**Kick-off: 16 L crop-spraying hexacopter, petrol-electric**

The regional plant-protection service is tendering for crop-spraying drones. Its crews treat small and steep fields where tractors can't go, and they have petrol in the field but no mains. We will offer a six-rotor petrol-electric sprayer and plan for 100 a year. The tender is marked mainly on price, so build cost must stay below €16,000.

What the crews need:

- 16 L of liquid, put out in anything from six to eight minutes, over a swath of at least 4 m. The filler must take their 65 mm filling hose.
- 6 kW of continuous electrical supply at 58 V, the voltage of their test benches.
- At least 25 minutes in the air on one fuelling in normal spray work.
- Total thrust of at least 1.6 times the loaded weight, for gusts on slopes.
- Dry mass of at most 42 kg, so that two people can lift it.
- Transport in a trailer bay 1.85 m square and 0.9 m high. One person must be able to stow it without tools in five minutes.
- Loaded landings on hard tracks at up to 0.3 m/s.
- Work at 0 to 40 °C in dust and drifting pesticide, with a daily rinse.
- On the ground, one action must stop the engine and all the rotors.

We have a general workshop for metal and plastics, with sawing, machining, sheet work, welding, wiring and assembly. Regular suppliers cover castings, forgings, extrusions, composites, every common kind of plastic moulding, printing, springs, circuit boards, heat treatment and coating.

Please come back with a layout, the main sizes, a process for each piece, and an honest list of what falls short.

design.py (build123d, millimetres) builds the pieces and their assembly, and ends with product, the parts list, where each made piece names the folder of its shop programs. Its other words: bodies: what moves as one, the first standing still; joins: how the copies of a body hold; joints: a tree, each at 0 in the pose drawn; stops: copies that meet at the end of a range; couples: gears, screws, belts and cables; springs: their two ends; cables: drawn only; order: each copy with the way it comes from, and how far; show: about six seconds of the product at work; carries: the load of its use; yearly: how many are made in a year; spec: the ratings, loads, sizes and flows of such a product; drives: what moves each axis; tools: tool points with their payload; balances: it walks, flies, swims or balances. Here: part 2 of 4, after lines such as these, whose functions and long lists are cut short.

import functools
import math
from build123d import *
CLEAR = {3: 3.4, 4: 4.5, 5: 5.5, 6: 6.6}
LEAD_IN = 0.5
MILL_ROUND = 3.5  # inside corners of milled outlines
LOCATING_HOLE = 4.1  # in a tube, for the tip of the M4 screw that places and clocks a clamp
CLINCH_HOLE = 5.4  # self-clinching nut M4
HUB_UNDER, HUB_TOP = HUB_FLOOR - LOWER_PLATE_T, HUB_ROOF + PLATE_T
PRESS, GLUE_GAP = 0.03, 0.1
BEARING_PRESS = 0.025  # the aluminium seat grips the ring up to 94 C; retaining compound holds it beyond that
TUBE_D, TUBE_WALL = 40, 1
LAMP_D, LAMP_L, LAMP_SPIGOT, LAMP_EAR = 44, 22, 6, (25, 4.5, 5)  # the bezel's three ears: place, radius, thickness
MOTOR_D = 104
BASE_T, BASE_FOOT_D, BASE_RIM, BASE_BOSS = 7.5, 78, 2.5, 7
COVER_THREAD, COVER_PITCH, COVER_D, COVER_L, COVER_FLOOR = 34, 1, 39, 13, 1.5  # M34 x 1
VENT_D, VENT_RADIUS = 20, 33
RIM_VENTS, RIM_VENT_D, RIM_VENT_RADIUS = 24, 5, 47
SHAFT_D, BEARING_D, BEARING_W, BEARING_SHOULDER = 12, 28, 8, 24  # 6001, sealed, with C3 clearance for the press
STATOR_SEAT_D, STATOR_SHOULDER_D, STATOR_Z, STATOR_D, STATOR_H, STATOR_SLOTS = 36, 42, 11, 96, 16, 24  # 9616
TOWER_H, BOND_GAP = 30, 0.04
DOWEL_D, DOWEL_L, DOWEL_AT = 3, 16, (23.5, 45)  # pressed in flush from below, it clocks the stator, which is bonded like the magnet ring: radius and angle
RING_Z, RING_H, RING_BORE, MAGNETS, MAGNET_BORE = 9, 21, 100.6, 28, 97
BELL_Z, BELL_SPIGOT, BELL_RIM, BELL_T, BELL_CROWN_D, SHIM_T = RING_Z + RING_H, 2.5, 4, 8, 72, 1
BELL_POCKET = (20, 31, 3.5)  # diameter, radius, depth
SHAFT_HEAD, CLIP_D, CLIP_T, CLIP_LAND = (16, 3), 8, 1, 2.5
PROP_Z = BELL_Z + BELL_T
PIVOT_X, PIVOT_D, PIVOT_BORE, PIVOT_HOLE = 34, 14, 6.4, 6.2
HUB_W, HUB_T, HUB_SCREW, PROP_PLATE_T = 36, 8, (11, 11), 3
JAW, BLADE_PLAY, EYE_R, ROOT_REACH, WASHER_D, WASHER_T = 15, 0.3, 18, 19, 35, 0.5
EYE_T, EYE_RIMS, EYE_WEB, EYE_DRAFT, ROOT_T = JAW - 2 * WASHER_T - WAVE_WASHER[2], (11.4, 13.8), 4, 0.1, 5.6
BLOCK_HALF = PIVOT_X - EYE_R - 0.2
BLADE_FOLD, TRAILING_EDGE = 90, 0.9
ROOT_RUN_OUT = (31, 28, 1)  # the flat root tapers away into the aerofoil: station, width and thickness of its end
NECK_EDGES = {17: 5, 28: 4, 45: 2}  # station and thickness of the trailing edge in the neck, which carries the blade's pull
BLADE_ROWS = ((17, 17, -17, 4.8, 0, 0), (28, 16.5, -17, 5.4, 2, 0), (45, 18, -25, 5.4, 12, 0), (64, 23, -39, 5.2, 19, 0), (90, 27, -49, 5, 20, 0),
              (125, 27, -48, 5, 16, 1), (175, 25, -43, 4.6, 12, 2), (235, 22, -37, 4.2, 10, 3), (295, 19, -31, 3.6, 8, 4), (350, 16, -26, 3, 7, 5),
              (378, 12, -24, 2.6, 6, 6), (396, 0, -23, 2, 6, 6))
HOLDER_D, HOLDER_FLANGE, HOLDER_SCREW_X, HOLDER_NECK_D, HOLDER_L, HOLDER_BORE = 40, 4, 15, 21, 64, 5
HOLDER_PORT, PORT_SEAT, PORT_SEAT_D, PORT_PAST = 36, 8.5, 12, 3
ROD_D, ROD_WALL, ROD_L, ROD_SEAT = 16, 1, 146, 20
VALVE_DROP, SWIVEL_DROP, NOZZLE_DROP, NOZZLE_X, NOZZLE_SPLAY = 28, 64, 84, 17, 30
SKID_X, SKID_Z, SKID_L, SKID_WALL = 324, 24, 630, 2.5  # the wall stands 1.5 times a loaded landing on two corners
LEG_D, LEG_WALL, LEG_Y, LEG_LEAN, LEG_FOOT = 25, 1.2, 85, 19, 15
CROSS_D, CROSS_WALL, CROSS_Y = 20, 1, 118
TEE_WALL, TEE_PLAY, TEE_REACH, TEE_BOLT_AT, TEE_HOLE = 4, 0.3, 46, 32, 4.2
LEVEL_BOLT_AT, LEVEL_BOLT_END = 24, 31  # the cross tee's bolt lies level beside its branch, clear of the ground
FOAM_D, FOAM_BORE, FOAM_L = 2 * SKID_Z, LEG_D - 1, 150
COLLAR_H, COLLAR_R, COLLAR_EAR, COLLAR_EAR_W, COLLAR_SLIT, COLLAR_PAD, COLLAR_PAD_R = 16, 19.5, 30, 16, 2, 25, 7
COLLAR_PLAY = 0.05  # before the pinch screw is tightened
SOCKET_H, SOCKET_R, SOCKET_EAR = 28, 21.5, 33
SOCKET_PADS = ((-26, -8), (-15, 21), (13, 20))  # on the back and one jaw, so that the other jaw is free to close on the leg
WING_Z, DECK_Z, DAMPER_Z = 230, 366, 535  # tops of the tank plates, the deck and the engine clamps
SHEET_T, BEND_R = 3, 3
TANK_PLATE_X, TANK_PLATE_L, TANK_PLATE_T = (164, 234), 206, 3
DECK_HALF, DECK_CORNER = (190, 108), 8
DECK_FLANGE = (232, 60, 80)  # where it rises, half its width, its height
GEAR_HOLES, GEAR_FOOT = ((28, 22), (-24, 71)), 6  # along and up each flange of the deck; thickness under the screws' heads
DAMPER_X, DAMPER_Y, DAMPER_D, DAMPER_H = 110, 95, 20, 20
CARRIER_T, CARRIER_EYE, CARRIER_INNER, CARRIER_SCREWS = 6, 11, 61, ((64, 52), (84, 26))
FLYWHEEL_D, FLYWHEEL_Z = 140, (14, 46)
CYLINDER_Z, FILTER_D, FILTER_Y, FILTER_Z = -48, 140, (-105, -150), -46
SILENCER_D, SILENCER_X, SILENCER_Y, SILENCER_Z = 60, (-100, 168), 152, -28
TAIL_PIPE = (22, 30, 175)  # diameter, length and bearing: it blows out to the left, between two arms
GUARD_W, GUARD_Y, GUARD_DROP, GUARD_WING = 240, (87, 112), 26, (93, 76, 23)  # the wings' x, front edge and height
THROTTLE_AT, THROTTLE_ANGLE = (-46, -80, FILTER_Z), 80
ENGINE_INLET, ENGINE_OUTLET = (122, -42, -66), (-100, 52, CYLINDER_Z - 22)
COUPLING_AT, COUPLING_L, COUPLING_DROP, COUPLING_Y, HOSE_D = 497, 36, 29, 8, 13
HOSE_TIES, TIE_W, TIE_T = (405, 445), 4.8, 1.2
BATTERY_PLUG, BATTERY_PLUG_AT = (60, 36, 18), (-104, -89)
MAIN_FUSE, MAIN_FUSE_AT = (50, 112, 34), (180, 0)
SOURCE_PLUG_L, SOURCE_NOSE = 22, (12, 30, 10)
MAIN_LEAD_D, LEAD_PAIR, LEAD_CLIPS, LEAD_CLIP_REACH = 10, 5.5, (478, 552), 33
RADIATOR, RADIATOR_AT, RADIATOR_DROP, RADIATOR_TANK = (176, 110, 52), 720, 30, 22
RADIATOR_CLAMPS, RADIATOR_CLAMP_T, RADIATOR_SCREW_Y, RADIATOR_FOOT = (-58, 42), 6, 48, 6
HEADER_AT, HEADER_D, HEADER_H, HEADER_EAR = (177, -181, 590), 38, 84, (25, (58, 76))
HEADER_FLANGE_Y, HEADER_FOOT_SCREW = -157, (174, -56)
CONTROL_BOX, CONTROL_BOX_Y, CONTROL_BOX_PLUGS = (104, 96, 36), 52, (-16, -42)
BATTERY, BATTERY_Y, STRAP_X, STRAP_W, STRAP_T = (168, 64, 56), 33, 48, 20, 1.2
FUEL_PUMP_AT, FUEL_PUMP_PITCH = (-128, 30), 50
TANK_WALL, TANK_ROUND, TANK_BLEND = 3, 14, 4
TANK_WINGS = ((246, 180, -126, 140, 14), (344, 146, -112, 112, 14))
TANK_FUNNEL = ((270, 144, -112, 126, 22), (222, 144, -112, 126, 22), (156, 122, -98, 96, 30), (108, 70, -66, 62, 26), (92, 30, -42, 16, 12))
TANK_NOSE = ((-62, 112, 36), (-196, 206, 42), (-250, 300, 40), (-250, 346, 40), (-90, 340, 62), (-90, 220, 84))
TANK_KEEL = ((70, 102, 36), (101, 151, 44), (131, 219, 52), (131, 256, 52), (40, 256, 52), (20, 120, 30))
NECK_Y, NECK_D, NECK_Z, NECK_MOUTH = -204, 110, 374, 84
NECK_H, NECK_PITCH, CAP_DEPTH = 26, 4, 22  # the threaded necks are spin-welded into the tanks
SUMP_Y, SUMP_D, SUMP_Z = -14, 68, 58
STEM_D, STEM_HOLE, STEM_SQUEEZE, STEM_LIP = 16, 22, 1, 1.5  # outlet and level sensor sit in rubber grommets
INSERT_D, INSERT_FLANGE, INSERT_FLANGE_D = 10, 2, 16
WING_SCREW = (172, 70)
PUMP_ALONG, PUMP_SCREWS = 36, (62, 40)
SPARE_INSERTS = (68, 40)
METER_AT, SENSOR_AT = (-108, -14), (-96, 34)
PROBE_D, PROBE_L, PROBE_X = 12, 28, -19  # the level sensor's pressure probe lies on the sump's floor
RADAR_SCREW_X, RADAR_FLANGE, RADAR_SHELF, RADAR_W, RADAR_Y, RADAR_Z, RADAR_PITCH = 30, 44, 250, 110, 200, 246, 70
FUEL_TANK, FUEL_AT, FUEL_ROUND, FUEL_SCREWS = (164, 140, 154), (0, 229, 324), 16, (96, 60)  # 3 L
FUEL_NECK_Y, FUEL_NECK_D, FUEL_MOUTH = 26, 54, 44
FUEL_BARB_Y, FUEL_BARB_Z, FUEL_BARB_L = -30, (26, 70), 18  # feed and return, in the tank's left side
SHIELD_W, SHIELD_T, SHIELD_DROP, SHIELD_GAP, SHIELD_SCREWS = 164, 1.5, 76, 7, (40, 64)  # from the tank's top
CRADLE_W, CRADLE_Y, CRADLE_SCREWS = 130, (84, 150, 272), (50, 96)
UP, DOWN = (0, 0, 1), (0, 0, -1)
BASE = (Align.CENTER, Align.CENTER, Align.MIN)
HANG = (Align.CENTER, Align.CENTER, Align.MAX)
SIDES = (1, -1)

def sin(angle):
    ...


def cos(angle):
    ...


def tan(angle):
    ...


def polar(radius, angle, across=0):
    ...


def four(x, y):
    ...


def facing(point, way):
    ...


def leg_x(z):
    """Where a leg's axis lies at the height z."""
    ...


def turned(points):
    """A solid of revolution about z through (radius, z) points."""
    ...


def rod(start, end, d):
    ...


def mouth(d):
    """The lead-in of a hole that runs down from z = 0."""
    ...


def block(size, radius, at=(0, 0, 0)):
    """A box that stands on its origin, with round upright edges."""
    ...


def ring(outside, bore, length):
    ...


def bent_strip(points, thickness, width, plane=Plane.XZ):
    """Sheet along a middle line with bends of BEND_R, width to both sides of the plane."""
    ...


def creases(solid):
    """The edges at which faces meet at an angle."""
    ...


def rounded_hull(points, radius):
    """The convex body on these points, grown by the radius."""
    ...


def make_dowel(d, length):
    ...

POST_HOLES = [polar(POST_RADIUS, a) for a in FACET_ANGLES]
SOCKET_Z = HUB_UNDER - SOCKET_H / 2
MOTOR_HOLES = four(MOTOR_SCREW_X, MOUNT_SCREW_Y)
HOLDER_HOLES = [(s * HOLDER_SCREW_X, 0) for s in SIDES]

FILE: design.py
def make_navigation_lamp():
    r, s = LAMP_D / 2, TUBE_D / 2 - TUBE_WALL - 0.05
    place, ear, thick = LAMP_EAR
    with BuildPart() as lamp:
        add(turned([(0, -LAMP_SPIGOT), (s - LEAD_IN, -LAMP_SPIGOT), (s, LEAD_IN - LAMP_SPIGOT), (s, 0), (r, 0), (r, LAMP_L - 10), (r - 2, LAMP_L - 8), (r - 7, LAMP_L - 8), (r - 8, LAMP_L - 2), (r - 12, LAMP_L), (0, LAMP_L)]))
        with PolarLocations(place, 3):
            Cylinder(ear, thick, align=BASE)
            Cylinder(ear / 2, thick + 2, align=BASE)
    return lamp.part


# ================================================================ motor
def base_upper_outside():
    t, s = STATOR_SEAT_D / 2 - BOND_GAP, STATOR_SHOULDER_D / 2
    return [(t - LEAD_IN, TOWER_H), (t, TOWER_H - LEAD_IN), (t, STATOR_Z), (s, STATOR_Z), (s, BASE_T), (MOTOR_D / 2 - LEAD_IN, BASE_T), (MOTOR_D / 2, BASE_T - LEAD_IN), (MOTOR_D / 2, BASE_T - BASE_RIM)]


def base_lower_outside():
    b = COVER_THREAD / 2
    return [(b - 0.8, -BASE_BOSS), (b, 0.8 - BASE_BOSS), (b, 0), (BASE_FOOT_D / 2, 0), (MOTOR_D / 2, BASE_T - BASE_RIM)]


def bearing_seat(face, way):
    r = (BEARING_D - BEARING_PRESS) / 2
    return [(r + LEAD_IN, face), (r, face + way * LEAD_IN), (r, face + way * BEARING_W), (BEARING_SHOULDER / 2, face + way * BEARING_W)]


COVER_RELIEF = (2, 0.8)  # width and depth


def make_motor_base():
    with BuildPart() as base:
        add(turned([*base_upper_outside(), *base_lower_outside()[-2::-1], *bearing_seat(-BASE_BOSS, 1), *bearing_seat(TOWER_H, -1)[::-1]]))
        with Locations((0, 0, -COVER_RELIEF[0])):
            add(ring(COVER_THREAD + 2, COVER_THREAD - 2 * COVER_RELIEF[1], COVER_RELIEF[0]), mode=Mode.SUBTRACT)
        with PolarLocations(VENT_RADIUS, 4):
            Cylinder(VENT_D / 2, 2 * TOWER_H, mode=Mode.SUBTRACT)
        with Locations(*MOTOR_HOLES):
            Cylinder(2, 2 * TOWER_H, mode=Mode.SUBTRACT)
        with Locations(polar(*DOWEL_AT)):
            Cylinder((DOWEL_D - PRESS) / 2, 2 * TOWER_H, mode=Mode.SUBTRACT)
        with Locations(facing((*polar(*DOWEL_AT), 0), DOWN)):
            add(mouth(DOWEL_D - PRESS), mode=Mode.SUBTRACT)
        with PolarLocations(RIM_VENT_RADIUS, RIM_VENTS, start_angle=180 / RIM_VENTS):
            Cylinder(RIM_VENT_D / 2, 2 * TOWER_H, mode=Mode.SUBTRACT)
    return base.part


def cover_outside():
    r = COVER_D / 2
    return [(r - LEAD_IN, 0), (r, -LEAD_IN), (r, LEAD_IN - COVER_L), (r - LEAD_IN, -COVER_L)]


def make_bearing_cover():
    """Screws over the lower bearing and the clip, and centres the motor in the lid"""
    with BuildPart() as cover:
        add(turned([*cover_outside(), (0, -COVER_L), (0, COVER_FLOOR - COVER_L), (COVER_THREAD / 2, COVER_FLOOR - COVER_L), (COVER_THREAD / 2, 0)]))
    return cover.part


def make_stator():
    """Laminations with their windings, on a spider; from the underside of the stack."""
    with BuildPart() as stator:
        with BuildSketch():
            Circle(STATOR_D / 2)
            with PolarLocations(STATOR_D / 2, STATOR_SLOTS):
                Rectangle(6, 2.5, mode=Mode.SUBTRACT)
            with PolarLocations(26.5, 6, start_angle=15):
                Circle(6, mode=Mode.SUBTRACT)
            with Locations(polar(*DOWEL_AT)):
                Circle(DOWEL_D / 2 + 0.1, mode=Mode.SUBTRACT)
            Circle(STATOR_SEAT_D / 2, mode=Mode.SUBTRACT)
        extrude(amount=STATOR_H)
        with Locations((0, 0, STATOR_H / 2)):
            with PolarLocations(39.5, STATOR_SLOTS, start_angle=180 / STATOR_SLOTS):
                Box(10, 7.5, STATOR_H + 5)
    return stator.part


def make_magnet_ring():
    with BuildPart() as rotor:
        add(ring(MOTOR_D, RING_BORE, RING_H))
        with BuildSketch(Plane.XY.offset(STATOR_Z - RING_Z)):
            with PolarLocations(MAGNET_BORE / 2, MAGNETS):
                Rectangle(2.5, 9, align=(Align.MIN, Align.CENTER))
        extrude(amount=STATOR_H)
    return rotor.part


def bell_lower_outside():
    s = RING_BORE / 2 - BOND_GAP
    return [(s - LEAD_IN, -BELL_SPIGOT), (s, LEAD_IN - BELL_SPIGOT), (s, 0), (MOTOR_D / 2, 0), (MOTOR_D / 2, BELL_RIM)]


def bell_inside():
    r = MAGNET_BORE / 2 - 1
    return [(r, -BELL_SPIGOT), (r, SHIM_T), (SHAFT_D / 2, SHIM_T)]


def bell_upper_outside():
    return [(BELL_CROWN_D / 2, BELL_T), (MOTOR_D / 2, BELL_RIM)]


HUB_HOLES = four(*HUB_SCREW)


def make_motor_bell():
    d, radius, deep = BELL_POCKET
    with BuildPart() as bell:
        add(turned([*bell_lower_outside(), bell_upper_outside()[0], (SHAFT_D / 2 + LEAD_IN, BELL_T), (SHAFT_D / 2, BELL_T - LEAD_IN), *bell_inside()[::-1]]))
        with PolarLocations(radius, 6):
            Cylinder(d / 2, SHIM_T + deep, align=BASE, mode=Mode.SUBTRACT)
        with Locations(*HUB_HOLES):
            Cylinder(2, BELL_T, align=BASE, mode=Mode.SUBTRACT)
    return bell.part


CLIP_Z = -BASE_BOSS - CLIP_T
SHAFT_END = CLIP_Z - 0.05 - CLIP_LAND


def shaft_outside():
    r, p, h = SHAFT_D / 2, (SHAFT_D + PRESS) / 2, SHAFT_HEAD[0] / 2 - 0.02
    top = PROP_Z + SHAFT_HEAD[1]
    return [(r - LEAD_IN, SHAFT_END), (r, SHAFT_END + LEAD_IN), (r, BELL_Z + SHIM_T), (p, BELL_Z + SHIM_T + LEAD_IN), (p, PROP_Z), (h, PROP_Z), (h, top - LEAD_IN), (h - LEAD_IN, top)]


def make_motor_shaft():
    """Pressed through the bell; its head carries the thrust and centres the propeller hub"""
    with BuildPart() as shaft:
        add(turned([(0, SHAFT_END), *shaft_outside(), (0, PROP_Z + SHAFT_HEAD[1])]))
        with Locations((0, 0, CLIP_Z)):
            add(ring(SHAFT_D + 2, CLIP_D, CLIP_T + 0.05), mode=Mode.SUBTRACT)
    return shaft.part


# ================================================================ propeller
PIVOTS = [(s * PIVOT_X, 0) for s in SIDES]


def prop_outline():
    with BuildSketch() as outline:
        SlotCenterToCenter(2 * PIVOT_X, HUB_W)
        with Locations(*HUB_HOLES):
            Circle(CLEAR[4] / 2, mode=Mode.SUBTRACT)
    return outline.sketch


def make_propeller_hub():
    """The block between the blades is their stop when they are folded."""
    with BuildPart() as hub:
        with BuildSketch():
            add(prop_outline())
        extrude(amount=HUB_T + JAW)
        with Locations(*[(s * (BLOCK_HALF + PIVOT_X), 0, HUB_T) for s in SIDES]):
            Box(2 * PIVOT_X, 2 * HUB_W, JAW, align=BASE, mode=Mode.SUBTRACT)
        with Locations((0, 0, HUB_T + JAW)):
            Hole(SHAFT_HEAD[0] / 2)
        with Locations(facing((0, 0, 0), DOWN)):
            add(mouth(SHAFT_HEAD[0]), mode=Mode.SUBTRACT)
        with Locations(*[(x, y, HUB_T) for x, y in PIVOTS]):
            Hole(3)
    return hub.part


def make_propeller_plate():
    with BuildPart() as plate:
        with BuildSketch():
            add(prop_outline())
            with Locations(*PIVOTS):
                Circle(PIVOT_HOLE / 2, mode=Mode.SUBTRACT)
        extrude(amount=PROP_PLATE_T)
    return plate.part


def blade_section(x, lead, trail, thick, angle, rise):
    """A lightly cambered aerofoil with a blunt trailing edge."""
    fuller = NECK_EDGES.get(x, TRAILING_EDGE) - TRAILING_EDGE

    def point(f, side):
        half = (thick / 2 - 0.3 * TRAILING_EDGE / 2) * 2.6 * math.sqrt(f) * (1 - f) + TRAILING_EDGE / 2 * math.sqrt(f) + fuller / 2 * f ** 3
        y = lead + f * (trail - lead)
        return Vector(x, y, rise + y * tan(angle) + half * (side + 0.4 * min(angle / 6, 1) * 4 * f * (1 - f)))
    steps = [1 - cos(90 * k / 7) for k in range(8)]
    points = [point(f, 1) for f in steps[::-1]] + [point(f, -1) for f in steps[1:]]
    return Wire([Edge.make_spline(points, parameters=list(range(len(points)))), Edge.make_line(points[-1], points[0])])


@functools.cache
def make_blade_ccw():
    """From its pivot."""
    bore, (inner, outer), high, web = (PIVOT_D + BLADE_PLAY) / 2, EYE_RIMS, EYE_T / 2, EYE_WEB / 2
    upper = [(bore + EYE_DRAFT, high), (inner - EYE_DRAFT, high), (inner, web), (outer, web), (outer + EYE_DRAFT, high), (EYE_R - 2 * EYE_DRAFT, high), (EYE_R - EYE_DRAFT, ROOT_T / 2 + 0.2)]
    with BuildPart() as blade:
        with BuildSketch():
            Rectangle(ROOT_REACH, 2 * EYE_R, align=(Align.MIN, Align.CENTER))
            Circle(outer + 1, mode=Mode.SUBTRACT)
        extrude(amount=ROOT_T / 2, both=True)
        for x, wide, thick in ((ROOT_REACH, 2 * EYE_R, ROOT_T), ROOT_RUN_OUT):
            with BuildSketch(Plane.YZ.offset(x)):
                Rectangle(wide, thick)
        loft()
        add(turned([(bore, 0), *upper, *[(r, -z) for r, z in upper[::-1]]]))
        add(Solid.make_loft([blade_section(*row) for row in BLADE_ROWS]))
    return blade.part


def make_blade_cw():
    with BuildPart() as blade:
        add(make_blade_ccw())
        mirror(about=Plane.XZ, mode=Mode.REPLACE)
    return blade.part


# ================================================================ drop rods
def holder_outside():
    r, n = HOLDER_D / 2, HOLDER_NECK_D / 2
    return [(r - LEAD_IN, 0), (r, -LEAD_IN), (r, -HOLDER_FLANGE), (n + 0.8, -HOLDER_FLANGE), (n, -HOLDER_FLANGE - 0.8), (n, LEAD_IN - HOLDER_L), (n - LEAD_IN, -HOLDER_L)]


def holder_inside():
    r = ROD_D / 2 + 0.05
    return [(r + LEAD_IN, -HOLDER_L), (r, LEAD_IN - HOLDER_L), (r, ROD_SEAT - HOLDER_L), (HOLDER_BORE / 2, ROD_SEAT - HOLDER_L)]


HOLDER_DEPTH, HOLDER_CONE = HOLDER_L - HOLDER_PORT + 6, HOLDER_BORE / 2 / tan(59)


def make_rod_holder():
    """A flange above, the rod's seat below, and a spot-faced M6 port for the hose elbow toward -x."""
    with BuildPart() as holder:
        add(turned([(0, 0), *holder_outside(), *holder_inside(), (HOLDER_BORE / 2, HOLDER_DEPTH - HOLDER_L), (0, HOLDER_DEPTH - HOLDER_L + HOLDER_CONE)]))
        with Locations(*HOLDER_HOLES):
            Hole(CLEAR[4] / 2, HOLDER_FLANGE + 1)
        for start, d in ((PORT_PAST, 6), (-PORT_SEAT, PORT_SEAT_D)):
            add(rod((start, 0, -HOLDER_PORT), (-HOLDER_D, 0, -HOLDER_PORT), d), mode=Mode.SUBTRACT)
    return holder.part


ELBOW_KNEE, ELBOW_WAY, ELBOW_L = Vector(0, 0, 9), Vector(cos(35), 0, sin(35)), 26


def make_hose_elbow():
    """Swivelling push-in elbow, M6 to 8 mm hose; from its shoulder."""
    with BuildPart() as elbow:
        add(turned([(0, -6), (3, -6), (3, 0), (5.5, 0), (5.5, 9), (0, 9)]))
        with Locations(ELBOW_KNEE):
            Sphere(6.8)
        add(rod(ELBOW_KNEE, ELBOW_KNEE + ELBOW_WAY * ELBOW_L, 13))
        add(rod((0, 0, -6), (0, 0, 10), 3.6), mode=Mode.SUBTRACT)
        add(rod(ELBOW_KNEE - ELBOW_WAY, ELBOW_KNEE + ELBOW_WAY * ELBOW_L, 5), mode=Mode.SUBTRACT)
        add(rod(ELBOW_KNEE + ELBOW_WAY * 12, ELBOW_KNEE + ELBOW_WAY * ELBOW_L, 8), mode=Mode.SUBTRACT)
    return elbow.part


def nozzle_seat(side):
    return facing((side * NOZZLE_X, 0, -NOZZLE_DROP), (side * sin(NOZZLE_SPLAY), 0, -cos(NOZZLE_SPLAY)))


def make_nozzle_body():
    """Twin swivel body with its anti-drip valve; from the mouth of its socket."""
    fork = (0, 0, -SWIVEL_DROP)
    with BuildPart() as body:
        add(turned([(0, 0), (11, 0), (11, -8), (9.5, -9), (9.5, -44), (12, -44), (12, -50), (9.5, -50), (9.5, -SWIVEL_DROP), (0, -SWIVEL_DROP)]))
        add(rod((0, -20, -VALVE_DROP), (0, 12, -VALVE_DROP), 26))
        add(rod((0, -28, -VALVE_DROP), (0, -14, -VALVE_DROP), 34))
        with Locations(fork):
            Cylinder(17, 28, rotation=(90, 0, 0))
        for s in SIDES:
            add(rod(fork, nozzle_seat(s).position, 15))
            with Locations(nozzle_seat(s)):
                Cylinder(8, 12)
        Cylinder(ROD_D / 2 + 0.05, ROD_SEAT, align=HANG, mode=Mode.SUBTRACT)
        Cylinder(3.5, SWIVEL_DROP + 2, align=HANG, mode=Mode.SUBTRACT)
        for s in SIDES:
            add(rod(fork, nozzle_seat(s).position, 5), mode=Mode.SUBTRACT)
            with Locations(nozzle_seat(s) * Pos(0, 0, 2)):
                Cylinder(3, 8, mode=Mode.SUBTRACT)
    return body.part


def make_nozzle_cap():
    """Bayonet cap with a flat-fan tip."""
    with BuildPart() as cap:
        add(turned([(8, 1), (13, 1), (14, 3), (14, 15), (11, 20), (5, 20), (4, 25), (0.8, 25), (0.8, 20), (3, 18), (3, 6), (8, 6)]))
        with Locations((15, 0, 11), (0, 15, 11), (0, -15, 11)):
            Box(7, 7, 12)
    return cap.part


# ================================================================ undercarriage
LEG_L = (HUB_UNDER - SKID_Z) / cos(LEG_LEAN) - LEG_FOOT
TEES = {"leg": (LEG_D, LEG_D, 36), "cross": (LEG_D, CROSS_D, 30), "tie": (CROSS_D, CROSS_D, 32)}  # run, branch, length of the run
TEE_SEAT = {kind: run / 2 + 2.5 for kind, (run, _, _) in TEES.items()}
CROSS_L, TIE_L = 2 * (SKID_X - TEE_SEAT["cross"]), 2 * (CROSS_Y - TEE_SEAT["tie"])


def tee_seats(kind, side=1):
    """Seats of the two cross bolts, on the run and on the branch: the heads' on side 1, the nuts' on the other."""
    run, branch = (d / 2 + TEE_WALL + 0.5 for d in TEES[kind][:2])
    if kind == "cross":
        return [facing((0, LEVEL_BOLT_AT, -side * run), (0, 0, -side)), facing((0, side * branch, TEE_BOLT_AT), (0, side, 0))]
    return [facing((side * r, 0, z), (side, 0, 0)) for r, z in ((run, 0), (branch, TEE_BOLT_AT))]


def make_tee(kind):
    """The run lies along y, the branch along z."""
    run, branch, length = TEES[kind]
    ends = (0, -length / 2, 0), (0, LEVEL_BOLT_END if kind == "cross" else length / 2, 0)
    with BuildPart() as tee:
        add(rod(*ends, run + 2 * TEE_WALL))
        Cylinder(branch / 2 + TEE_WALL - 0.3, TEE_REACH, align=BASE)
        with Locations(*tee_seats(kind), *tee_seats(kind, -1)):
            Cylinder(5, TEE_WALL, align=HANG)
        add(rod(*ends, run + TEE_PLAY), mode=Mode.SUBTRACT)
        with Locations((0, 0, TEE_SEAT[kind])):
            Cylinder((branch + TEE_PLAY) / 2, TEE_REACH, align=BASE, mode=Mode.SUBTRACT)
        with Locations(*tee_seats(kind)):
            Cylinder(TEE_HOLE / 2, 2 * run, align=HANG, mode=Mode.SUBTRACT)
    return tee.part


# Cross holes of the tubes, which lie along z: where, and at which angle about z.
LEG_BOLTS = [(TEE_BOLT_AT - LEG_FOOT, 0)]
SKID_BOLTS = [(s * LEG_Y, -LEG_LEAN) for s in SIDES] + [(s * (CROSS_Y + LEVEL_BOLT_AT), 0) for s in SIDES]
CROSS_BOLTS = [(s * (SKID_X - TEE_BOLT_AT), 90) for s in SIDES] + [(0, 0)]
TIE_BOLTS = [(s * (CROSS_Y - TEE_BOLT_AT), 0) for s in SIDES]
COLLAR_HEIGHTS = (DAMPER_Z - COLLAR_H / 2, DECK_Z + COLLAR_H / 2, WING_Z + COLLAR_H / 2)  # engine, deck, tank
LEG_LOCATORS = [(z - SKID_Z) / cos(LEG_LEAN) - LEG_FOOT for z in (SOCKET_Z, *COLLAR_HEIGHTS)]


def drilled_tube(d, wall, start, end, bolts):
    with BuildPart() as tube:
        with Locations((0, 0, start)):
            add(ring(d, d - 2 * wall, end - start))
        for z, angle in bolts:
            add(rod((*polar(-d, angle), z), (*polar(d, angle), z), TEE_HOLE), mode=Mode.SUBTRACT)
    return tube.part


def make_leg():
    """From its foot. The mitred top bears on the lower hub plate; in flight the socket's locating screw keeps the leg in."""
    with BuildPart() as leg:
        add(drilled_tube(LEG_D, LEG_WALL, 0, LEG_L + LEG_D, LEG_BOLTS))
        for z in LEG_LOCATORS:
            add(rod((0, 0, z), (0, -LEG_D, z), LOCATING_HOLE), mode=Mode.SUBTRACT)
        split(bisect_by=Plane(origin=(0, 0, LEG_L), z_dir=(sin(LEG_LEAN), 0, cos(LEG_LEAN))), keep=Keep.BOTTOM)
    return leg.part


def make_skid():
    return drilled_tube(LEG_D, SKID_WALL, -SKID_L / 2, SKID_L / 2, SKID_BOLTS)


def make_cross_tube():
    return drilled_tube(CROSS_D, CROSS_WALL, -CROSS_L / 2, CROSS_L / 2, CROSS_BOLTS)


def make_tie_tube():
    return drilled_tube(CROSS_D, CROSS_WALL, -TIE_L / 2, TIE_L / 2, TIE_BOLTS)


def make_foam_sleeve():
    return ring(FOAM_D, FOAM_BORE, FOAM_L)


def make_drop_rod():
    return ring(ROD_D, ROD_D - 2 * ROD_WALL, ROD_L)


def make_skid_plug():
    r = LEG_D / 2 - SKID_WALL + 0.1
    return turned([(0, -14), (r - 1, -14), (r, -12), (r, 0), (17, 0), (17, 3), (14, 6), (7, 6), (7, 3), (0, 3)])


ENGINE_PAD = leg_x(DAMPER_Z - COLLAR_H / 2) - DAMPER_X
# height, radius, reach of the ears, pads, diameter of their holes
COLLARS = {"leg": (COLLAR_H, COLLAR_R, COLLAR_EAR, ((-COLLAR_PAD, 0),), 6),
           "engine": (COLLAR_H, COLLAR_R, COLLAR_EAR, tuple((-ENGINE_PAD, s * (DAMPER_Y - LEG_Y)) for s in SIDES), CLEAR[6]),
           "socket": (SOCKET_H, SOCKET_R, SOCKET_EAR, SOCKET_PADS, 5)}
PINCH_BACK = 5


def collar_outline(kind):
    _, radius, ear, pads, _ = COLLARS[kind]
    with BuildSketch() as outline:
        with BuildLine():
            CenterArc((0, 0), radius, 0, 360)
            for pad in pads:
                CenterArc(pad, COLLAR_PAD_R, 0, 360)
        make_hull()
        RectangleRounded(ear, COLLAR_EAR_W, 2, align=(Align.MIN, Align.CENTER))
        fillet([v for v in outline.vertices() if abs(abs(v.Y) - COLLAR_EAR_W / 2) < 0.01 and 0 < v.X < radius], MILL_ROUND)
    return outline.sketch


def make_collar(kind):
    """A slit collar with level faces on a leaning leg; from its middle, +x outward."""
    high, _, ear, pads, hole = COLLARS[kind]
    with BuildPart() as collar:
        with BuildSketch():
            add(collar_outline(kind))
            Rectangle(ear, COLLAR_SLIT, align=(Align.MIN, Align.CENTER), mode=Mode.SUBTRACT)
            with Locations(*pads):
                Circle(hole / 2, mode=Mode.SUBTRACT)
        extrude(amount=high / 2, both=True)
        Cylinder((LEG_D + COLLAR_PLAY) / 2, 3 * high, rotation=(0, -LEG_LEAN, 0), mode=Mode.SUBTRACT)
        add(rod((0, 0, 0), (0, -LEG_D, 0), 4), mode=Mode.SUBTRACT)  # for the locating screw
        add(rod((ear - PINCH_BACK, 0, 0), (ear - PINCH_BACK, -COLLAR_EAR_W / 2, 0), CLEAR[4]), mode=Mode.SUBTRACT)
        add(rod((ear - PINCH_BACK, 0, 0), (ear - PINCH_BACK, COLLAR_EAR_W / 2, 0), 4), mode=Mode.SUBTRACT)
    return collar.part


WING_BOLT_X, DECK_BOLT_X = leg_x(WING_Z + COLLAR_H / 2) - COLLAR_PAD, leg_x(DECK_Z + COLLAR_H / 2) - COLLAR_PAD


def make_tank_plate():
    """Joins two legs and carries one wing of the spray tank."""
    with BuildPart() as plate:
        with BuildSketch():
            with Locations((sum(TANK_PLATE_X) / 2, 0)):
                RectangleRounded(TANK_PLATE_X[1] - TANK_PLATE_X[0], TANK_PLATE_L, 6)
            with Locations(*[(WING_BOLT_X, s * LEG_Y) for s in SIDES]):
                Circle(CLEAR[6] / 2, mode=Mode.SUBTRACT)
            with Locations(*[(WING_SCREW[0], s * WING_SCREW[1]) for s in SIDES]):
                Circle(CLEAR[5] / 2, mode=Mode.SUBTRACT)
        extrude(amount=TANK_PLATE_T)
    return plate.part


def deck_flange(side):
    """The outer face of a flange of the deck, which leans with the legs: x along the deck's y, y up the flange."""
    normal = Vector(side * cos(LEG_LEAN), 0, sin(LEG_LEAN))
    return Plane(origin=Vector(side * DECK_FLANGE[0], 0, SHEET_T / 2) + normal * SHEET_T / 2, x_dir=(0, side, 0), z_dir=normal)


CRADLE_HOLES = [(s * CRADLE_SCREWS[0], CRADLE_SCREWS[1]) for s in SIDES]
FUEL_PUMP_HOLES = [(FUEL_PUMP_AT[0], FUEL_PUMP_AT[1] + s * FUEL_PUMP_PITCH / 2) for s in SIDES]
STRAP_Y = BATTERY_Y + BATTERY[1] / 2 + STRAP_T / 2


def deck_cutouts():
    with BuildSketch() as holes:
        with Locations(*four(DECK_BOLT_X, LEG_Y)):
            Circle(CLEAR[6] / 2)
        with Locations(*CRADLE_HOLES, *FUEL_PUMP_HOLES):
            Circle(CLEAR[4] / 2)
        with Locations(*four(STRAP_X, STRAP_Y)):
            SlotOverall(STRAP_W + 8, 5)
        with Locations(*[(0, s * BATTERY_Y) for s in SIDES]):
            RectangleRounded(56, 44, 6)
        with Locations((122, 0)):
            RectangleRounded(54, 110, 8)
        with Locations((-140, -40)):
            RectangleRounded(70, 50, 8)
    return holes.sketch


def deck_line():
    x, _, high = DECK_FLANGE
    top = (x - high * sin(LEG_LEAN), SHEET_T / 2 + high * cos(LEG_LEAN))
    return [(-top[0], top[1]), (-x, SHEET_T / 2), (x, SHEET_T / 2), top]


def make_deck():
    """Ties the four legs; carries battery, fuel cradle and, on its flanges, water pump and engine controller"""
    with BuildPart() as deck:
        add(bent_strip(deck_line(), SHEET_T, 2 * DECK_FLANGE[1]))
        add(block((2 * DECK_HALF[0], 2 * DECK_HALF[1], SHEET_T), DECK_CORNER))
        extrude(deck_cutouts(), amount=SHEET_T, mode=Mode.SUBTRACT)
        for s in SIDES:
            with Locations(*[deck_flange(s).location * Pos(x, up) for x, up in GEAR_HOLES]):
                Cylinder(CLINCH_HOLE / 2, 3 * SHEET_T, mode=Mode.SUBTRACT)
    return deck.part


# ================================================================ generator set
def make_engine():
    """Opposed twin with its generator's stator on top, the rectifier behind and the intake in front."""
    with BuildPart() as engine:
        add(block((108, 96, 78), 18, (0, 0, -86)))
        add(block((186, 120, 10), 10, (0, 0, -10)))
        Cylinder(CARRIER_INNER - 3, FLYWHEEL_Z[1] - 8, align=BASE)
        Cylinder(8, FLYWHEEL_Z[1] - 4, align=BASE)
        with Locations((0, 0, -86)):
            Cylinder(30, 12, align=HANG)
        for s in SIDES:
            with Locations(facing((0, 0, CYLINDER_Z), (s, 0, 0))):
                add(turned([(0, 50), (36, 50), (36, 60), (31, 60), (31, 66), (35, 68), (35, 112), (30, 122), (16, 126), (10, 126), (10, 134), (7, 134), (7, 156), (0, 156)]))
            add(rod((s * 72, 20, CYLINDER_Z + 8), (s * 72, 50, CYLINDER_Z + 8), 34))
        add(rod((0, -40, FILTER_Z), (0, FILTER_Y[0], FILTER_Z), 40))
        add(block((48, 28, 48), 4, (0, THROTTLE_AT[1], FILTER_Z - 24)))
        add(block((24, 26, 44), 2, (THROTTLE_AT[0] + 12, THROTTLE_AT[1], FILTER_Z - 32)))
        add(block((84, 50, 56), 4, (0, 68, -84)))
        add(rod((-100, 0, CYLINDER_Z - 22), ENGINE_OUTLET, 13))
        add(rod((90, -20, CYLINDER_Z - 10), ENGINE_INLET, 13))
        with Locations(*[p for x, y in CARRIER_SCREWS for p in four(x, y)]):
            Hole(3, 10)
    return engine.part


def make_generator_rotor():
    low, high = FLYWHEEL_Z
    with BuildPart() as rotor:
        add(turned([(CARRIER_INNER, low), (FLYWHEEL_D / 2, low), (FLYWHEEL_D / 2, high - 2), (FLYWHEEL_D / 2 - 2, high), (12, high), (12, high + 7), (0, high + 7), (0, high - 4), (8.05, high - 4), (8.05, high - 7), (16, high - 7), (18, high - 4), (CARRIER_INNER, high - 4)]))
        with BuildSketch(Plane.XY.offset(high)):
            with PolarLocations(44, 12):
                Trapezoid(20, 28, 76, rotation=90)
        extrude(amount=-4, mode=Mode.SUBTRACT)
    return rotor.part


def make_air_filter():
    r, length = FILTER_D / 2, FILTER_Y[0] - FILTER_Y[1]
    with BuildPart() as element:
        add(turned([(0, 0), (r - 2, 0), (r - 2, 6), (r - 6, 6), (r - 6, length - 10), (r, length - 10), (r, length - 3), (r - 4, length), (15, length), (14, length - 9), (6, length - 9), (6, length - 3), (0, length - 3)]))
        with BuildSketch(Plane.XY.offset(6)):
            with PolarLocations(r - 6, 30):
                Rectangle(6, 6, rotation=45)
        extrude(amount=length - 16, mode=Mode.SUBTRACT)
    return element.part


def make_silencer():
    r = SILENCER_D / 2
    a, b = SILENCER_X
    with BuildPart() as can:
        with Locations(facing((0, SILENCER_Y, SILENCER_Z), (1, 0, 0))):
            add(turned([(0, a), (r - 5, a), (r, a + 5), (r, 88), (r + 1, 88), (r + 1, 96), (r, 96), (r, b - 5), (r - 5, b), (0, b)]))
        for s in SIDES:
            add(rod((s * 72, 50, CYLINDER_Z + 8), (s * 72, SILENCER_Y, CYLINDER_Z + 8), 26))
        d, length, bearing = TAIL_PIPE
        with Locations(facing((a + 2, SILENCER_Y, SILENCER_Z), (*polar(1, bearing), 0))):
            add(ring(d, d - 2, length))
    return can.part


def guard_line():
    """Middle line of the damper guard, as (y, z) from the carrier's top."""
    return [(GUARD_Y[0], SHIELD_T / 2), (GUARD_Y[1], SHIELD_T / 2), (GUARD_Y[1], -CARRIER_T - GUARD_DROP)]


def wing_line(side):
    """Middle line of a wing of the guard, as (x, y)."""
    x, front, _ = GUARD_WING
    return [(side * x, front), (side * x, GUARD_Y[1]), (side * GUARD_W / 2, GUARD_Y[1])]


GUARD_HOLES = [(s * DAMPER_X, DAMPER_Y) for s in SIDES]
GUARD_NOTCH = (GUARD_WING[0] + BEND_R + SHIELD_T, DAMPER_Y + CARRIER_EYE)  # its inner corner


def make_damper_guard():
    """Bright sheet under the rear dampers' nuts. Its two tabs hang between their rubber and the silencer, and their wings screen off the exhaust pipes"""
    high = GUARD_WING[2]
    with BuildPart() as guard:
        add(bent_strip(guard_line(), SHIELD_T, GUARD_W, Plane.YZ))
        with Locations((0, GUARD_NOTCH[1], 0)):
            Box(2 * GUARD_NOTCH[0], GUARD_W, GUARD_W, align=(Align.CENTER, Align.MIN, Align.CENTER), mode=Mode.SUBTRACT)
        for s in SIDES:
            add(bent_strip(wing_line(s), SHIELD_T, high, Plane.XY.offset(guard_line()[-1][1] + high / 2)))
        with Locations(*GUARD_HOLES):
            Cylinder(CLEAR[6] / 2, SHIELD_T, align=BASE, mode=Mode.SUBTRACT)
    return guard.part


def make_throttle_lever():
    with BuildPart() as lever:
        with BuildSketch():
            with Locations((9, 0)):
                SlotCenterToCenter(18, 8)
            Circle(7)
        extrude(amount=4)
    return lever.part


def make_carrier():
    """Carries the engine's flange out to two dampers."""
    (ax, ay), (bx, by) = CARRIER_SCREWS
    half = [(ax - 4, ay - 16), (bx - 10, by - 10), (bx + 10, by - 10), (DAMPER_X + CARRIER_EYE, DAMPER_Y - 4), (DAMPER_X + 6, DAMPER_Y + CARRIER_EYE), (DAMPER_X - 10, DAMPER_Y + CARRIER_EYE), (ax - 16, 74)]
    with BuildPart() as carrier:
        with BuildSketch() as outline:
            Polygon(*half, *[(-x, y) for x, y in half[::-1]], align=None)
            fillet(outline.vertices(), 5)
            Circle(CARRIER_INNER, mode=Mode.SUBTRACT)
            with Locations(*[(s * x, y) for x, y in (*CARRIER_SCREWS, (DAMPER_X, DAMPER_Y)) for s in SIDES]):
                Circle(CLEAR[6] / 2, mode=Mode.SUBTRACT)
            with Locations(*[(s * 90, 66) for s in SIDES]):
                Circle(12, mode=Mode.SUBTRACT)
        extrude(amount=CARRIER_T)
    return carrier.part


def make_damper():
    r = DAMPER_D / 2
    return turned([(3, 0), (r, 0), (r, 3), (r - 1.5, DAMPER_H / 2), (r, DAMPER_H - 3), (r, DAMPER_H), (3, DAMPER_H), (3, DAMPER_H + 15), (0, DAMPER_H + 15), (0, 8), (3, 8)])


RADIATOR_HOLES = [(x, s * RADIATOR_SCREW_Y) for x in RADIATOR_CLAMPS for s in SIDES]

def make_radiator():
    """From the middle of its top; the hose barbs point to -x."""
    length, wide, high = RADIATOR
    with BuildPart() as radiator:
        with BuildSketch(Plane.XZ) as side:
            Rectangle(length, high, align=(Align.CENTER, Align.MAX))
            chamfer(side.vertices().group_by(Axis.X)[-1], 10)
            fillet(side.vertices().group_by(Axis.X)[0], 6)
        extrude(amount=wide / 2, both=True)
        with GridLocations(0, 8, 1, 11):
            Box(length - 56, 3, high, align=HANG, mode=Mode.SUBTRACT)
        with Locations(*[(s * (length / 2 - RADIATOR_TANK), 0, -high / 2) for s in SIDES]):  # seams of the end tanks
            Box(3, wide + 3, high + 3)
        with Locations(*[facing((x, s * wide / 2, z), (0, s, 0)) for x in RADIATOR_CLAMPS for s in SIDES for z in (-8, 8 - high)]):  # screws of the side frames
            Cylinder(3, 2, align=BASE)
        for s in SIDES:
            add(rod((14 - length / 2, s * 25, -high), (14 - length / 2, s * 25, -high - 26), 16))
            add(rod((14 - length / 2, s * 25, -high - 18), (-4 - length / 2, s * 25, -high - 18), HOSE_D))
        with Locations(*RADIATOR_HOLES):
            Hole(1.5, 9)
    return radiator.part


def make_hose_coupling():
    """Two hose connectors on a band that grips the arm."""
    with BuildPart() as coupling:
        with BuildSketch(Plane.YZ):
            Circle(TUBE_D / 2 + 1.5)
            Rectangle(2 * COUPLING_Y, COUPLING_DROP, align=(Align.CENTER, Align.MAX))
            Circle(TUBE_D / 2, mode=Mode.SUBTRACT)
        extrude(amount=5, both=True)
        for d, mode in ((HOSE_D + 2, Mode.ADD), (HOSE_D - 4, Mode.SUBTRACT)):
            for s in SIDES:
                add(rod((-COUPLING_L / 2, s * COUPLING_Y, -COUPLING_DROP), (COUPLING_L / 2, s * COUPLING_Y, -COUPLING_DROP), d), mode=mode)
    return coupling.part


def make_hose_tie():
    """A cable tie round the arm and its two coolant hoses."""
    with BuildPart() as tie:
        for grow, mode in ((TIE_T, Mode.ADD), (0, Mode.SUBTRACT)):
            with BuildSketch(Plane.YZ):
                with BuildLine():
                    CenterArc((0, 0), TUBE_D / 2 + grow, 0, 360)
                    for s in SIDES:
                        CenterArc((s * COUPLING_Y, -COUPLING_DROP), HOSE_D / 2 + grow, 0, 360)
                make_hull()
            extrude(amount=TIE_W / 2, both=True, mode=mode)
        with Locations((0, 0, -COUPLING_DROP - HOSE_D / 2 - TIE_T / 2)):
            Box(TIE_W + 3, 8, 6, align=HANG)
    return tie.part


def make_lead_clip():
    """A band on a leg, with an eye toward +y for the two main leads"""
    with BuildPart() as clip:
        with BuildSketch():
            Circle(LEG_D / 2 + 2)
            Rectangle(5, LEAD_CLIP_REACH, align=(Align.CENTER, Align.MIN))
            with Locations((0, LEAD_CLIP_REACH)):
                SlotCenterToCenter(2 * LEAD_PAIR, MAIN_LEAD_D + 4)
                SlotCenterToCenter(2 * LEAD_PAIR, MAIN_LEAD_D, mode=Mode.SUBTRACT)
            Circle(LEG_D / 2, mode=Mode.SUBTRACT)
        extrude(amount=4, both=True)
    return clip.part


PINCH_Z, RING_EARS, RING_SLIT = TUBE_D / 2 + 10, 19, 5


def radiator_clamp_outline():
    with BuildSketch() as outline:
        Circle(TUBE_D / 2 + 5)
        with Locations((0, -RADIATOR_DROP)):
            RectangleRounded(2 * RADIATOR_SCREW_Y + 12, RADIATOR_FOOT, 1.5, align=(Align.CENTER, Align.MIN))
            Trapezoid(64, 18, 45, align=(Align.CENTER, Align.MIN))
        RectangleRounded(RING_EARS, PINCH_Z + 5, 2, align=(Align.CENTER, Align.MIN))
        Circle(TUBE_D / 2, mode=Mode.SUBTRACT)
        Rectangle(RING_SLIT, PINCH_Z + 5, align=(Align.CENTER, Align.MIN), mode=Mode.SUBTRACT)
    return outline.sketch


def make_radiator_clamp():
    """A slit ring on the arm, with a foot for the radiator; y is up."""
    with BuildPart() as clamp:
        extrude(radiator_clamp_outline(), amount=RADIATOR_CLAMP_T / 2, both=True)
        add(rod((0, PINCH_Z, 0), (12, PINCH_Z, 0), CLEAR[3]), mode=Mode.SUBTRACT)
        add(rod((0, PINCH_Z, 0), (-12, PINCH_Z, 0), 3), mode=Mode.SUBTRACT)
        for s in SIDES:
            add(rod((s * RADIATOR_SCREW_Y, 0, 0), (s * RADIATOR_SCREW_Y, -RADIATOR_DROP, 0), CLEAR[3]), mode=Mode.SUBTRACT)
    return clamp.part


HEADER_BACK = HEADER_FLANGE_Y - SHEET_T - HEADER_AT[1]


def make_header_tank():
    r = HEADER_D / 2
    x, heights = HEADER_EAR
    with BuildPart() as tank:
        add(turned([(0, -24), (7, -24), (7, -4), (r - 4, 0), (r, 4), (r, HEADER_H - 4), (r - 4, HEADER_H), (10, HEADER_H), (10, HEADER_H + 14), (15, HEADER_H + 14), (15, HEADER_H + 24), (5, HEADER_H + 26), (5, HEADER_H + 44), (0, HEADER_H + 46)]))
        with Locations((x / 2 + 2, HEADER_BACK - GEAR_FOOT / 2, sum(heights) / 2)):
            Box(x + 12, GEAR_FOOT, heights[1] - heights[0] + 14)
        for z in heights:
            add(rod((x, HEADER_BACK, z), (x, HEADER_BACK - GEAR_FOOT, z), CLEAR[4]), mode=Mode.SUBTRACT)
        add(rod((0, 0, 8), (-8, 28, 8), 11))
        add(rod((0, 0, HEADER_H - 22), (0, -r - 2, HEADER_H - 22), 14))  # sight glass
        add(rod((0, 0, -24), (0, 0, -15), 22))  # hose clip and its screw
        add(rod((-9, -12, -19.5), (9, -12, -19.5), 7))
    return tank.part


HEADER_FLANGE = (162, 212, 50)  # from x, to x, height
HEADER_HOLES = [(HEADER_AT[0] + HEADER_EAR[0], HEADER_FLANGE_Y - SHEET_T / 2, HEADER_AT[2] + z - HUB_UNDER) for z in HEADER_EAR[1]]
HEADER_FOOT = [(HEADER_FLANGE[0], HEADER_FLANGE_Y + BEND_R), (HEADER_FLANGE[1], HEADER_FLANGE_Y + BEND_R), (HEADER_FLANGE[1], -140), (184, -46), (166, -46), (154, -88), (154, -104), (HEADER_FLANGE[0], -140)]


def header_line():
    middle = HEADER_FLANGE_Y - SHEET_T / 2
    return [(middle, HEADER_FLANGE[2]), (middle, -SHEET_T / 2), (middle + 14, -SHEET_T / 2)]


def make_header_bracket():
    """In the hub's x and y, from the underside of the lower plate."""
    x0, x1, _ = HEADER_FLANGE
    with BuildPart() as bracket:
        add(bent_strip(header_line(), SHEET_T, x1 - x0, Plane.YZ.offset((x0 + x1) / 2)))
        with BuildSketch():
            Polygon(*HEADER_FOOT, align=None)
            with Locations(HEADER_FOOT_SCREW, POST_HOLES[-1]):
                Circle(CLEAR[4] / 2, mode=Mode.SUBTRACT)
        extrude(amount=-SHEET_T)
        with Locations(*HEADER_HOLES):
            Cylinder(CLINCH_HOLE / 2, 2 * SHEET_T, rotation=(90, 0, 0), mode=Mode.SUBTRACT)
    return bracket.part


def make_control_box():
    """Engine controller and ignition; on the left flange of the deck."""
    with BuildPart() as box:
        add(block(CONTROL_BOX, 5, (-CONTROL_BOX_Y, 44, 6)))
        chamfer(box.edges().group_by(Axis.Z)[-1], 2)
        add(block((92, 66, GEAR_FOOT), 5, (-9, 46, 0)))
        for x in CONTROL_BOX_PLUGS:
            add(rod((x, 90, 24), (x, 100, 24), 18))
        with Locations(*[(x, up, GEAR_FOOT) for x, up in GEAR_HOLES]):
            Cylinder(CLEAR[4] / 2, GEAR_FOOT, align=HANG, mode=Mode.SUBTRACT)
            Cylinder(4.5, CONTROL_BOX[2], align=BASE, mode=Mode.SUBTRACT)
    return box.part


def make_stop_button():
    return turned([(0, 0), (7, 0), (7, 6), (11, 6), (11, 10), (8, 12), (0, 12)])


SOURCE_SEATS = [*[Plane(origin=(-MAIN_FUSE[0] / 2, s * BATTERY_Y, 12), x_dir=UP, z_dir=(-1, 0, 0)).location for s in SIDES], Pos(4, BATTERY_Y, MAIN_FUSE[2])]  # two packs, generator


def source_nose(press=0):
    """The bevelled end is the key."""
    with BuildPart() as nose:
        Box(SOURCE_NOSE[0] + press, *SOURCE_NOSE[1:], align=HANG)
        chamfer(nose.edges().filter_by(Axis.Z).group_by(Axis.Y)[-1], 3)
    return nose.part


def make_main_fuse():
    """Sealed fuse box: it puts the packs in series and joins them to the generator."""
    with BuildPart() as box:
        add(block(MAIN_FUSE, 4))
        with Locations(*SOURCE_SEATS):
            add(source_nose(), mode=Mode.SUBTRACT)
    return box.part


def make_source_plug():
    with BuildPart() as plug:
        add(block((BATTERY_PLUG[2], BATTERY_PLUG[1], SOURCE_PLUG_L), 3))
        add(source_nose(PRESS))
    return plug.part


def make_water_pump():
    """On the right flange of the deck: a motor along the flange, its volute in front."""
    with BuildPart() as pump:
        add(block((96, 66, 9), 5, (-11, 46, 0)))
        add(rod((20, 40, 32), (-40, 40, 32), 50))
        add(rod((-40, 40, 34), (-66, 40, 34), 66))
        add(rod((-53, 40, 20), (-53, 92, 20), 16))
        add(rod((-66, 40, 34), (-86, 40, 34), 16))
        with Locations(*[(x, up, GEAR_FOOT) for x, up in GEAR_HOLES]):
            Cylinder(CLEAR[4] / 2, GEAR_FOOT, align=HANG, mode=Mode.SUBTRACT)
            Cylinder(4.5, 3, align=BASE, mode=Mode.SUBTRACT)
    return pump.part


def make_fuel_pump():
    with BuildPart() as pump:
        add(block((22, FUEL_PUMP_PITCH + 16, 9), 3))
        add(rod((0, -40, 24), (0, 36, 24), 34))
        add(rod((0, -54, 24), (0, 50, 24), 7))
        with Locations(*[facing((0, s * FUEL_PUMP_PITCH / 2, 0), DOWN) for s in SIDES]):
            Hole(2, 7)
    return pump.part


def make_battery():
    with BuildPart() as pack:
        Box(*BATTERY, align=BASE)
        fillet(pack.edges().filter_by(Axis.X), 4)
    return pack.part


def make_strap():
    wide, high = 2 * BATTERY_Y + BATTERY[1], BATTERY[2] + SHEET_T
    with BuildPart() as strap:
        with BuildSketch(Plane.YZ):
            with Locations((0, high / 2)):
                RectangleRounded(wide + 2 * STRAP_T, high + 2 * STRAP_T, 2 + STRAP_T)
                RectangleRounded(wide, high, 2, mode=Mode.SUBTRACT)
        extrude(amount=STRAP_W / 2, both=True)
    return strap.part


# ================================================================ tanks
def octagons(rows):
    return [(s * x, y, z) for z, half, front, rear, c in rows for s in SIDES for x, y in ((half - c, front), (half, front + c), (half, rear - c), (half - c, rear))]


def tank_face(low, high):
    """The outside of the spray tank over two (y, z) points of a core, facing away from the tank; y runs up the face."""
    a, b = Vector(0, *low), Vector(0, *high)
    along = (b - a).normalized()
    way = 1 if a.Y > 0 else -1
    normal = Vector(0, along.Z, -along.Y) * way
    return Plane(origin=(a + b) / 2 + normal * TANK_ROUND, x_dir=(-way, 0, 0), z_dir=normal)


PUMP_FACE = tank_face(TANK_NOSE[0][:2], TANK_NOSE[1][:2]).location * Pos(0, PUMP_ALONG)
FRONT_FACE = tank_face(*[(row[2], row[0]) for row in TANK_WINGS]).location
REAR_FACE = tank_face(*[(row[3], row[0]) for row in TANK_WINGS]).location
SPARE_FACE = tank_face(TANK_KEEL[0][:2], TANK_KEEL[1][:2]).location
WING_SEATS = [facing((x, y, WING_Z + INSERT_FLANGE), DOWN) for x, y in four(*WING_SCREW)]
PUMP_SEATS = [PUMP_FACE * Pos(x, y) for x, y in four(PUMP_SCREWS[0] / 2, PUMP_SCREWS[1] / 2)]
METER_SEATS = [FRONT_FACE * Pos(METER_AT[0] + s * 16, METER_AT[1]) for s in SIDES]
RADAR_SEATS = [REAR_FACE * Pos(s * RADAR_SCREW_X, -26) for s in SIDES]
SPARE_SEATS = [SPARE_FACE * Pos(x, y) for x, y in four(SPARE_INSERTS[0] / 2 - 6, SPARE_INSERTS[1] / 2)]
TANK_SEATS = WING_SEATS + PUMP_SEATS + METER_SEATS + RADAR_SEATS + SPARE_SEATS
OUTLET_SEAT, SENSOR_SEAT = Pos(0, SUMP_Y, SUMP_Z) * Rot(180, 0, 0), FRONT_FACE * Pos(*SENSOR_AT)


@functools.cache
def tank_body(inset):
    """Wings, funnel, nose, keel, neck and sump, inset from the outside."""
    with BuildPart() as body:
        add(rounded_hull(octagons(TANK_WINGS), TANK_ROUND - inset))
        add(rounded_hull(octagons(TANK_FUNNEL), TANK_ROUND - inset))
        for core in (TANK_NOSE, TANK_KEEL):
            add(rounded_hull([(s * half, y, z) for y, z, half in core for s in SIDES], TANK_ROUND - inset))
        for y, d, low, high in ((NECK_Y, NECK_D, 330, NECK_Z - inset), (SUMP_Y, SUMP_D, SUMP_Z + inset, 110)):
            with BuildPart() as stub:
                with Locations((0, y, low)):
                    Cylinder(d / 2 - inset, high - low, align=BASE)
                fillet(stub.edges().filter_by(GeomType.CIRCLE), 6 - inset)
        fillet(creases(body.part), TANK_BLEND + inset)
    return body.part


def make_spray_tank():
    """In the aircraft's own coordinates."""
    with BuildPart() as tank:
        add(tank_body(0))
        add(tank_body(TANK_WALL), mode=Mode.SUBTRACT)
        for seats, d in (([Pos(0, NECK_Y, NECK_Z)], NECK_MOUTH), ([OUTLET_SEAT, SENSOR_SEAT], STEM_HOLE), (TANK_SEATS, INSERT_D)):
            with Locations(*seats):
                Cylinder(d / 2, 2 * TANK_WALL + 2, mode=Mode.SUBTRACT)
    return tank.part


def make_neck(thread, opening, wall):
    """Spin-weld filler neck, from the face that it is welded to."""
    r, m = thread / 2, opening / 2
    return turned([(m - 3, -TANK_WALL), (m, -TANK_WALL), (m, 0), (r, 0), (r, NECK_H), (r - wall, NECK_H), (r - wall, 3), (m - 3, 3)])


def make_cap(thread, ribs):
    """Vented screw cap, from the neck's top."""
    r, deep = thread / 2, CAP_DEPTH
    with BuildPart() as cap:
        add(turned([(r, -deep), (r + 5, -deep), (r + 5, 3), (r + 2, 6), (7, 6), (6, 13), (1, 13), (1, 0), (r, 0)]))
        with Locations((0, 0, -deep)):
            with PolarLocations(r + 5, ribs):
                Cylinder(2, deep, align=BASE)
    return cap.part


def stem(length):
    """The stem that goes through a tank grommet, with a barb behind it."""
    r, barb = STEM_D / 2, STEM_LIP + TANK_WALL + 3.5
    return [(0, -length), (r - 1, -length), (r, 2 - length), (r, -barb - 3), (r + 0.5, -barb), (r, -barb), (r, 0)]


OUTLET_PORT = (34, 0, 9.5)


def make_tank_outlet():
    """Outlet elbow with a barbed stem, from the sump's floor, z downward."""
    with BuildPart() as outlet:
        add(turned([*stem(24), (14, 0), (14, 3), (9, 3), (9, 16), (0, 16)]))
        add(rod((0, 0, OUTLET_PORT[2]), OUTLET_PORT, 12))
        add(rod((0, 0, -24), (0, 0, 14), 10), mode=Mode.SUBTRACT)
        add(rod((0, 0, OUTLET_PORT[2]), OUTLET_PORT, 8), mode=Mode.SUBTRACT)
    return outlet.part


def make_level_sensor():
    return turned([*stem(20), (12, 0), (12, 6), (9, 10), (0, 10)])


def make_level_probe():
    return make_dowel(PROBE_D, PROBE_L)


PUMP_AXIS, PUMP_PORT = 34, (42, 0)


def make_spray_pump():
    """Diaphragm pump on its foot: the head is up the slope, the motor down."""
    with BuildPart() as pump:
        add(block((PUMP_SCREWS[0] + 22, PUMP_SCREWS[1] + 16, 3), 5))
        with Locations(facing((0, 0, PUMP_AXIS), (0, -1, 0))):
            add(turned([(0, -12), (26, -12), (26, 44), (24.5, 44), (24.5, 78), (20, 84), (0, 84)]))
        with Locations((0, 0, 3)):
            Box(40, 50, 12, align=BASE)
        with Locations((0, 0, 3)):
            add(block((52, 26, 60), 6, (0, 16, 0)))
        add(rod((-PUMP_PORT[0], PUMP_PORT[1], PUMP_AXIS + 14), (PUMP_PORT[0], PUMP_PORT[1], PUMP_AXIS + 14), 16))
        add(block((86, 14, 22), 3, (0, 12, PUMP_AXIS + 6)))
        with Locations(*[(x, 16 + y, 63) for x, y in four(19, 7)]):  # screws of the head
            Cylinder(3, 2, align=BASE)
        with Locations(*[(x, y, 3) for x, y in four(PUMP_SCREWS[0] / 2, PUMP_SCREWS[1] / 2)]):
            Cylinder(CLEAR[4] / 2, 3, align=HANG, mode=Mode.SUBTRACT)
    return pump.part


def make_flow_meter():
    with BuildPart() as meter:
        add(block((44, 14, 3), 3))
        with Locations(facing((0, 0, 13), (0, 1, 0))):
            add(turned([(3, -40), (7, -40), (7, -24), (11, -22), (11, 22), (7, 24), (7, 36), (3, 36)]))
        with Locations(*[(s * 16, 0, 3) for s in SIDES]):
            Hole(CLEAR[4] / 2, 3)
    return meter.part


RADAR_LEAN = math.degrees(math.atan2(TANK_WINGS[0][3] - TANK_WINGS[1][3], TANK_WINGS[1][0] - TANK_WINGS[0][0]))


def radar_line():
    """Middle line of the radar's bracket, as (y, z)."""
    p = (REAR_FACE * Pos(0, 0, INSERT_FLANGE + SHEET_T / 2)).position
    knee = (p.Y + (p.Z - RADAR_Z - SHEET_T / 2) * tan(RADAR_LEAN), RADAR_Z + SHEET_T / 2)
    return [(knee[0] - RADAR_FLANGE * sin(RADAR_LEAN), knee[1] + RADAR_FLANGE * cos(RADAR_LEAN)), knee, (RADAR_SHELF, knee[1])]


RADAR_HOLES = [(s * RADAR_PITCH / 2, RADAR_Y) for s in SIDES]


def make_radar_bracket():
    with BuildPart() as bracket:
        add(bent_strip(radar_line(), SHEET_T, RADAR_W, Plane.YZ))
        with Locations(*RADAR_SEATS, *[Pos(x, y, RADAR_Z) for x, y in RADAR_HOLES]):
            Cylinder(CLEAR[4] / 2, 4 * SHEET_T, mode=Mode.SUBTRACT)
    return bracket.part


def make_radar():
    with BuildPart() as radar:
        add(block((104, 76, 12), 14, (0, 0, -12)))
        add(turned([(0, -12), (37, -12), (37, -24), (32, -29), (0, -29)]))
        with Locations(*[(x, 0) for x, _ in RADAR_HOLES]):
            Hole(2, 9)
    return radar.part


FUEL_TOP, FUEL_FRONT = FUEL_TANK[2], -FUEL_TANK[1] / 2
FUEL_FEET = [facing((x, y, 0), DOWN) for x, y in four(FUEL_SCREWS[0] / 2, FUEL_SCREWS[1] / 2)]
SHIELD_SEATS = [facing((s * SHIELD_SCREWS[0], FUEL_FRONT, FUEL_TOP - SHIELD_SCREWS[1]), (0, -1, 0)) for s in SIDES]
FUEL_SEATS, FUEL_NECK = FUEL_FEET + SHIELD_SEATS, Pos(0, FUEL_NECK_Y, FUEL_TOP)
BARB_SEATS = [facing((-FUEL_TANK[0] / 2, FUEL_BARB_Y, z), (-1, 0, 0)) for z in FUEL_BARB_Z]


def fuel_body(inset):
    with BuildPart() as body:
        with Locations((0, 0, inset)):
            Box(*[size - 2 * inset for size in FUEL_TANK], align=BASE)
        fillet(body.edges(), FUEL_ROUND - inset)
    return body.part


def make_fuel_tank():
    with BuildPart() as tank:
        add(fuel_body(0))
        add(fuel_body(TANK_WALL), mode=Mode.SUBTRACT)
        for seats, d in (([FUEL_NECK], FUEL_MOUTH), (FUEL_SEATS + BARB_SEATS, INSERT_D)):
            with Locations(*seats):
                Cylinder(d / 2, 2 * TANK_WALL + 2, mode=Mode.SUBTRACT)
    return tank.part


def make_fuel_barb():
    """Spin-weld fitting with a hose barb at each end, from the tank's outside."""
    r, f, end = INSERT_D / 2, INSERT_FLANGE_D / 2, FUEL_BARB_L
    return turned([(1.5, -end), (2.2, -end), (2.8, 4 - end), (2.4, 4 - end), (2.4, -5), (r - LEAD_IN, -5), (r, LEAD_IN - 5), (r, 0), (f, 0), (f, INSERT_FLANGE),
                   (2.4, INSERT_FLANGE), (2.4, end - 4), (2.8, end - 4), (2.2, end), (1.5, end)])
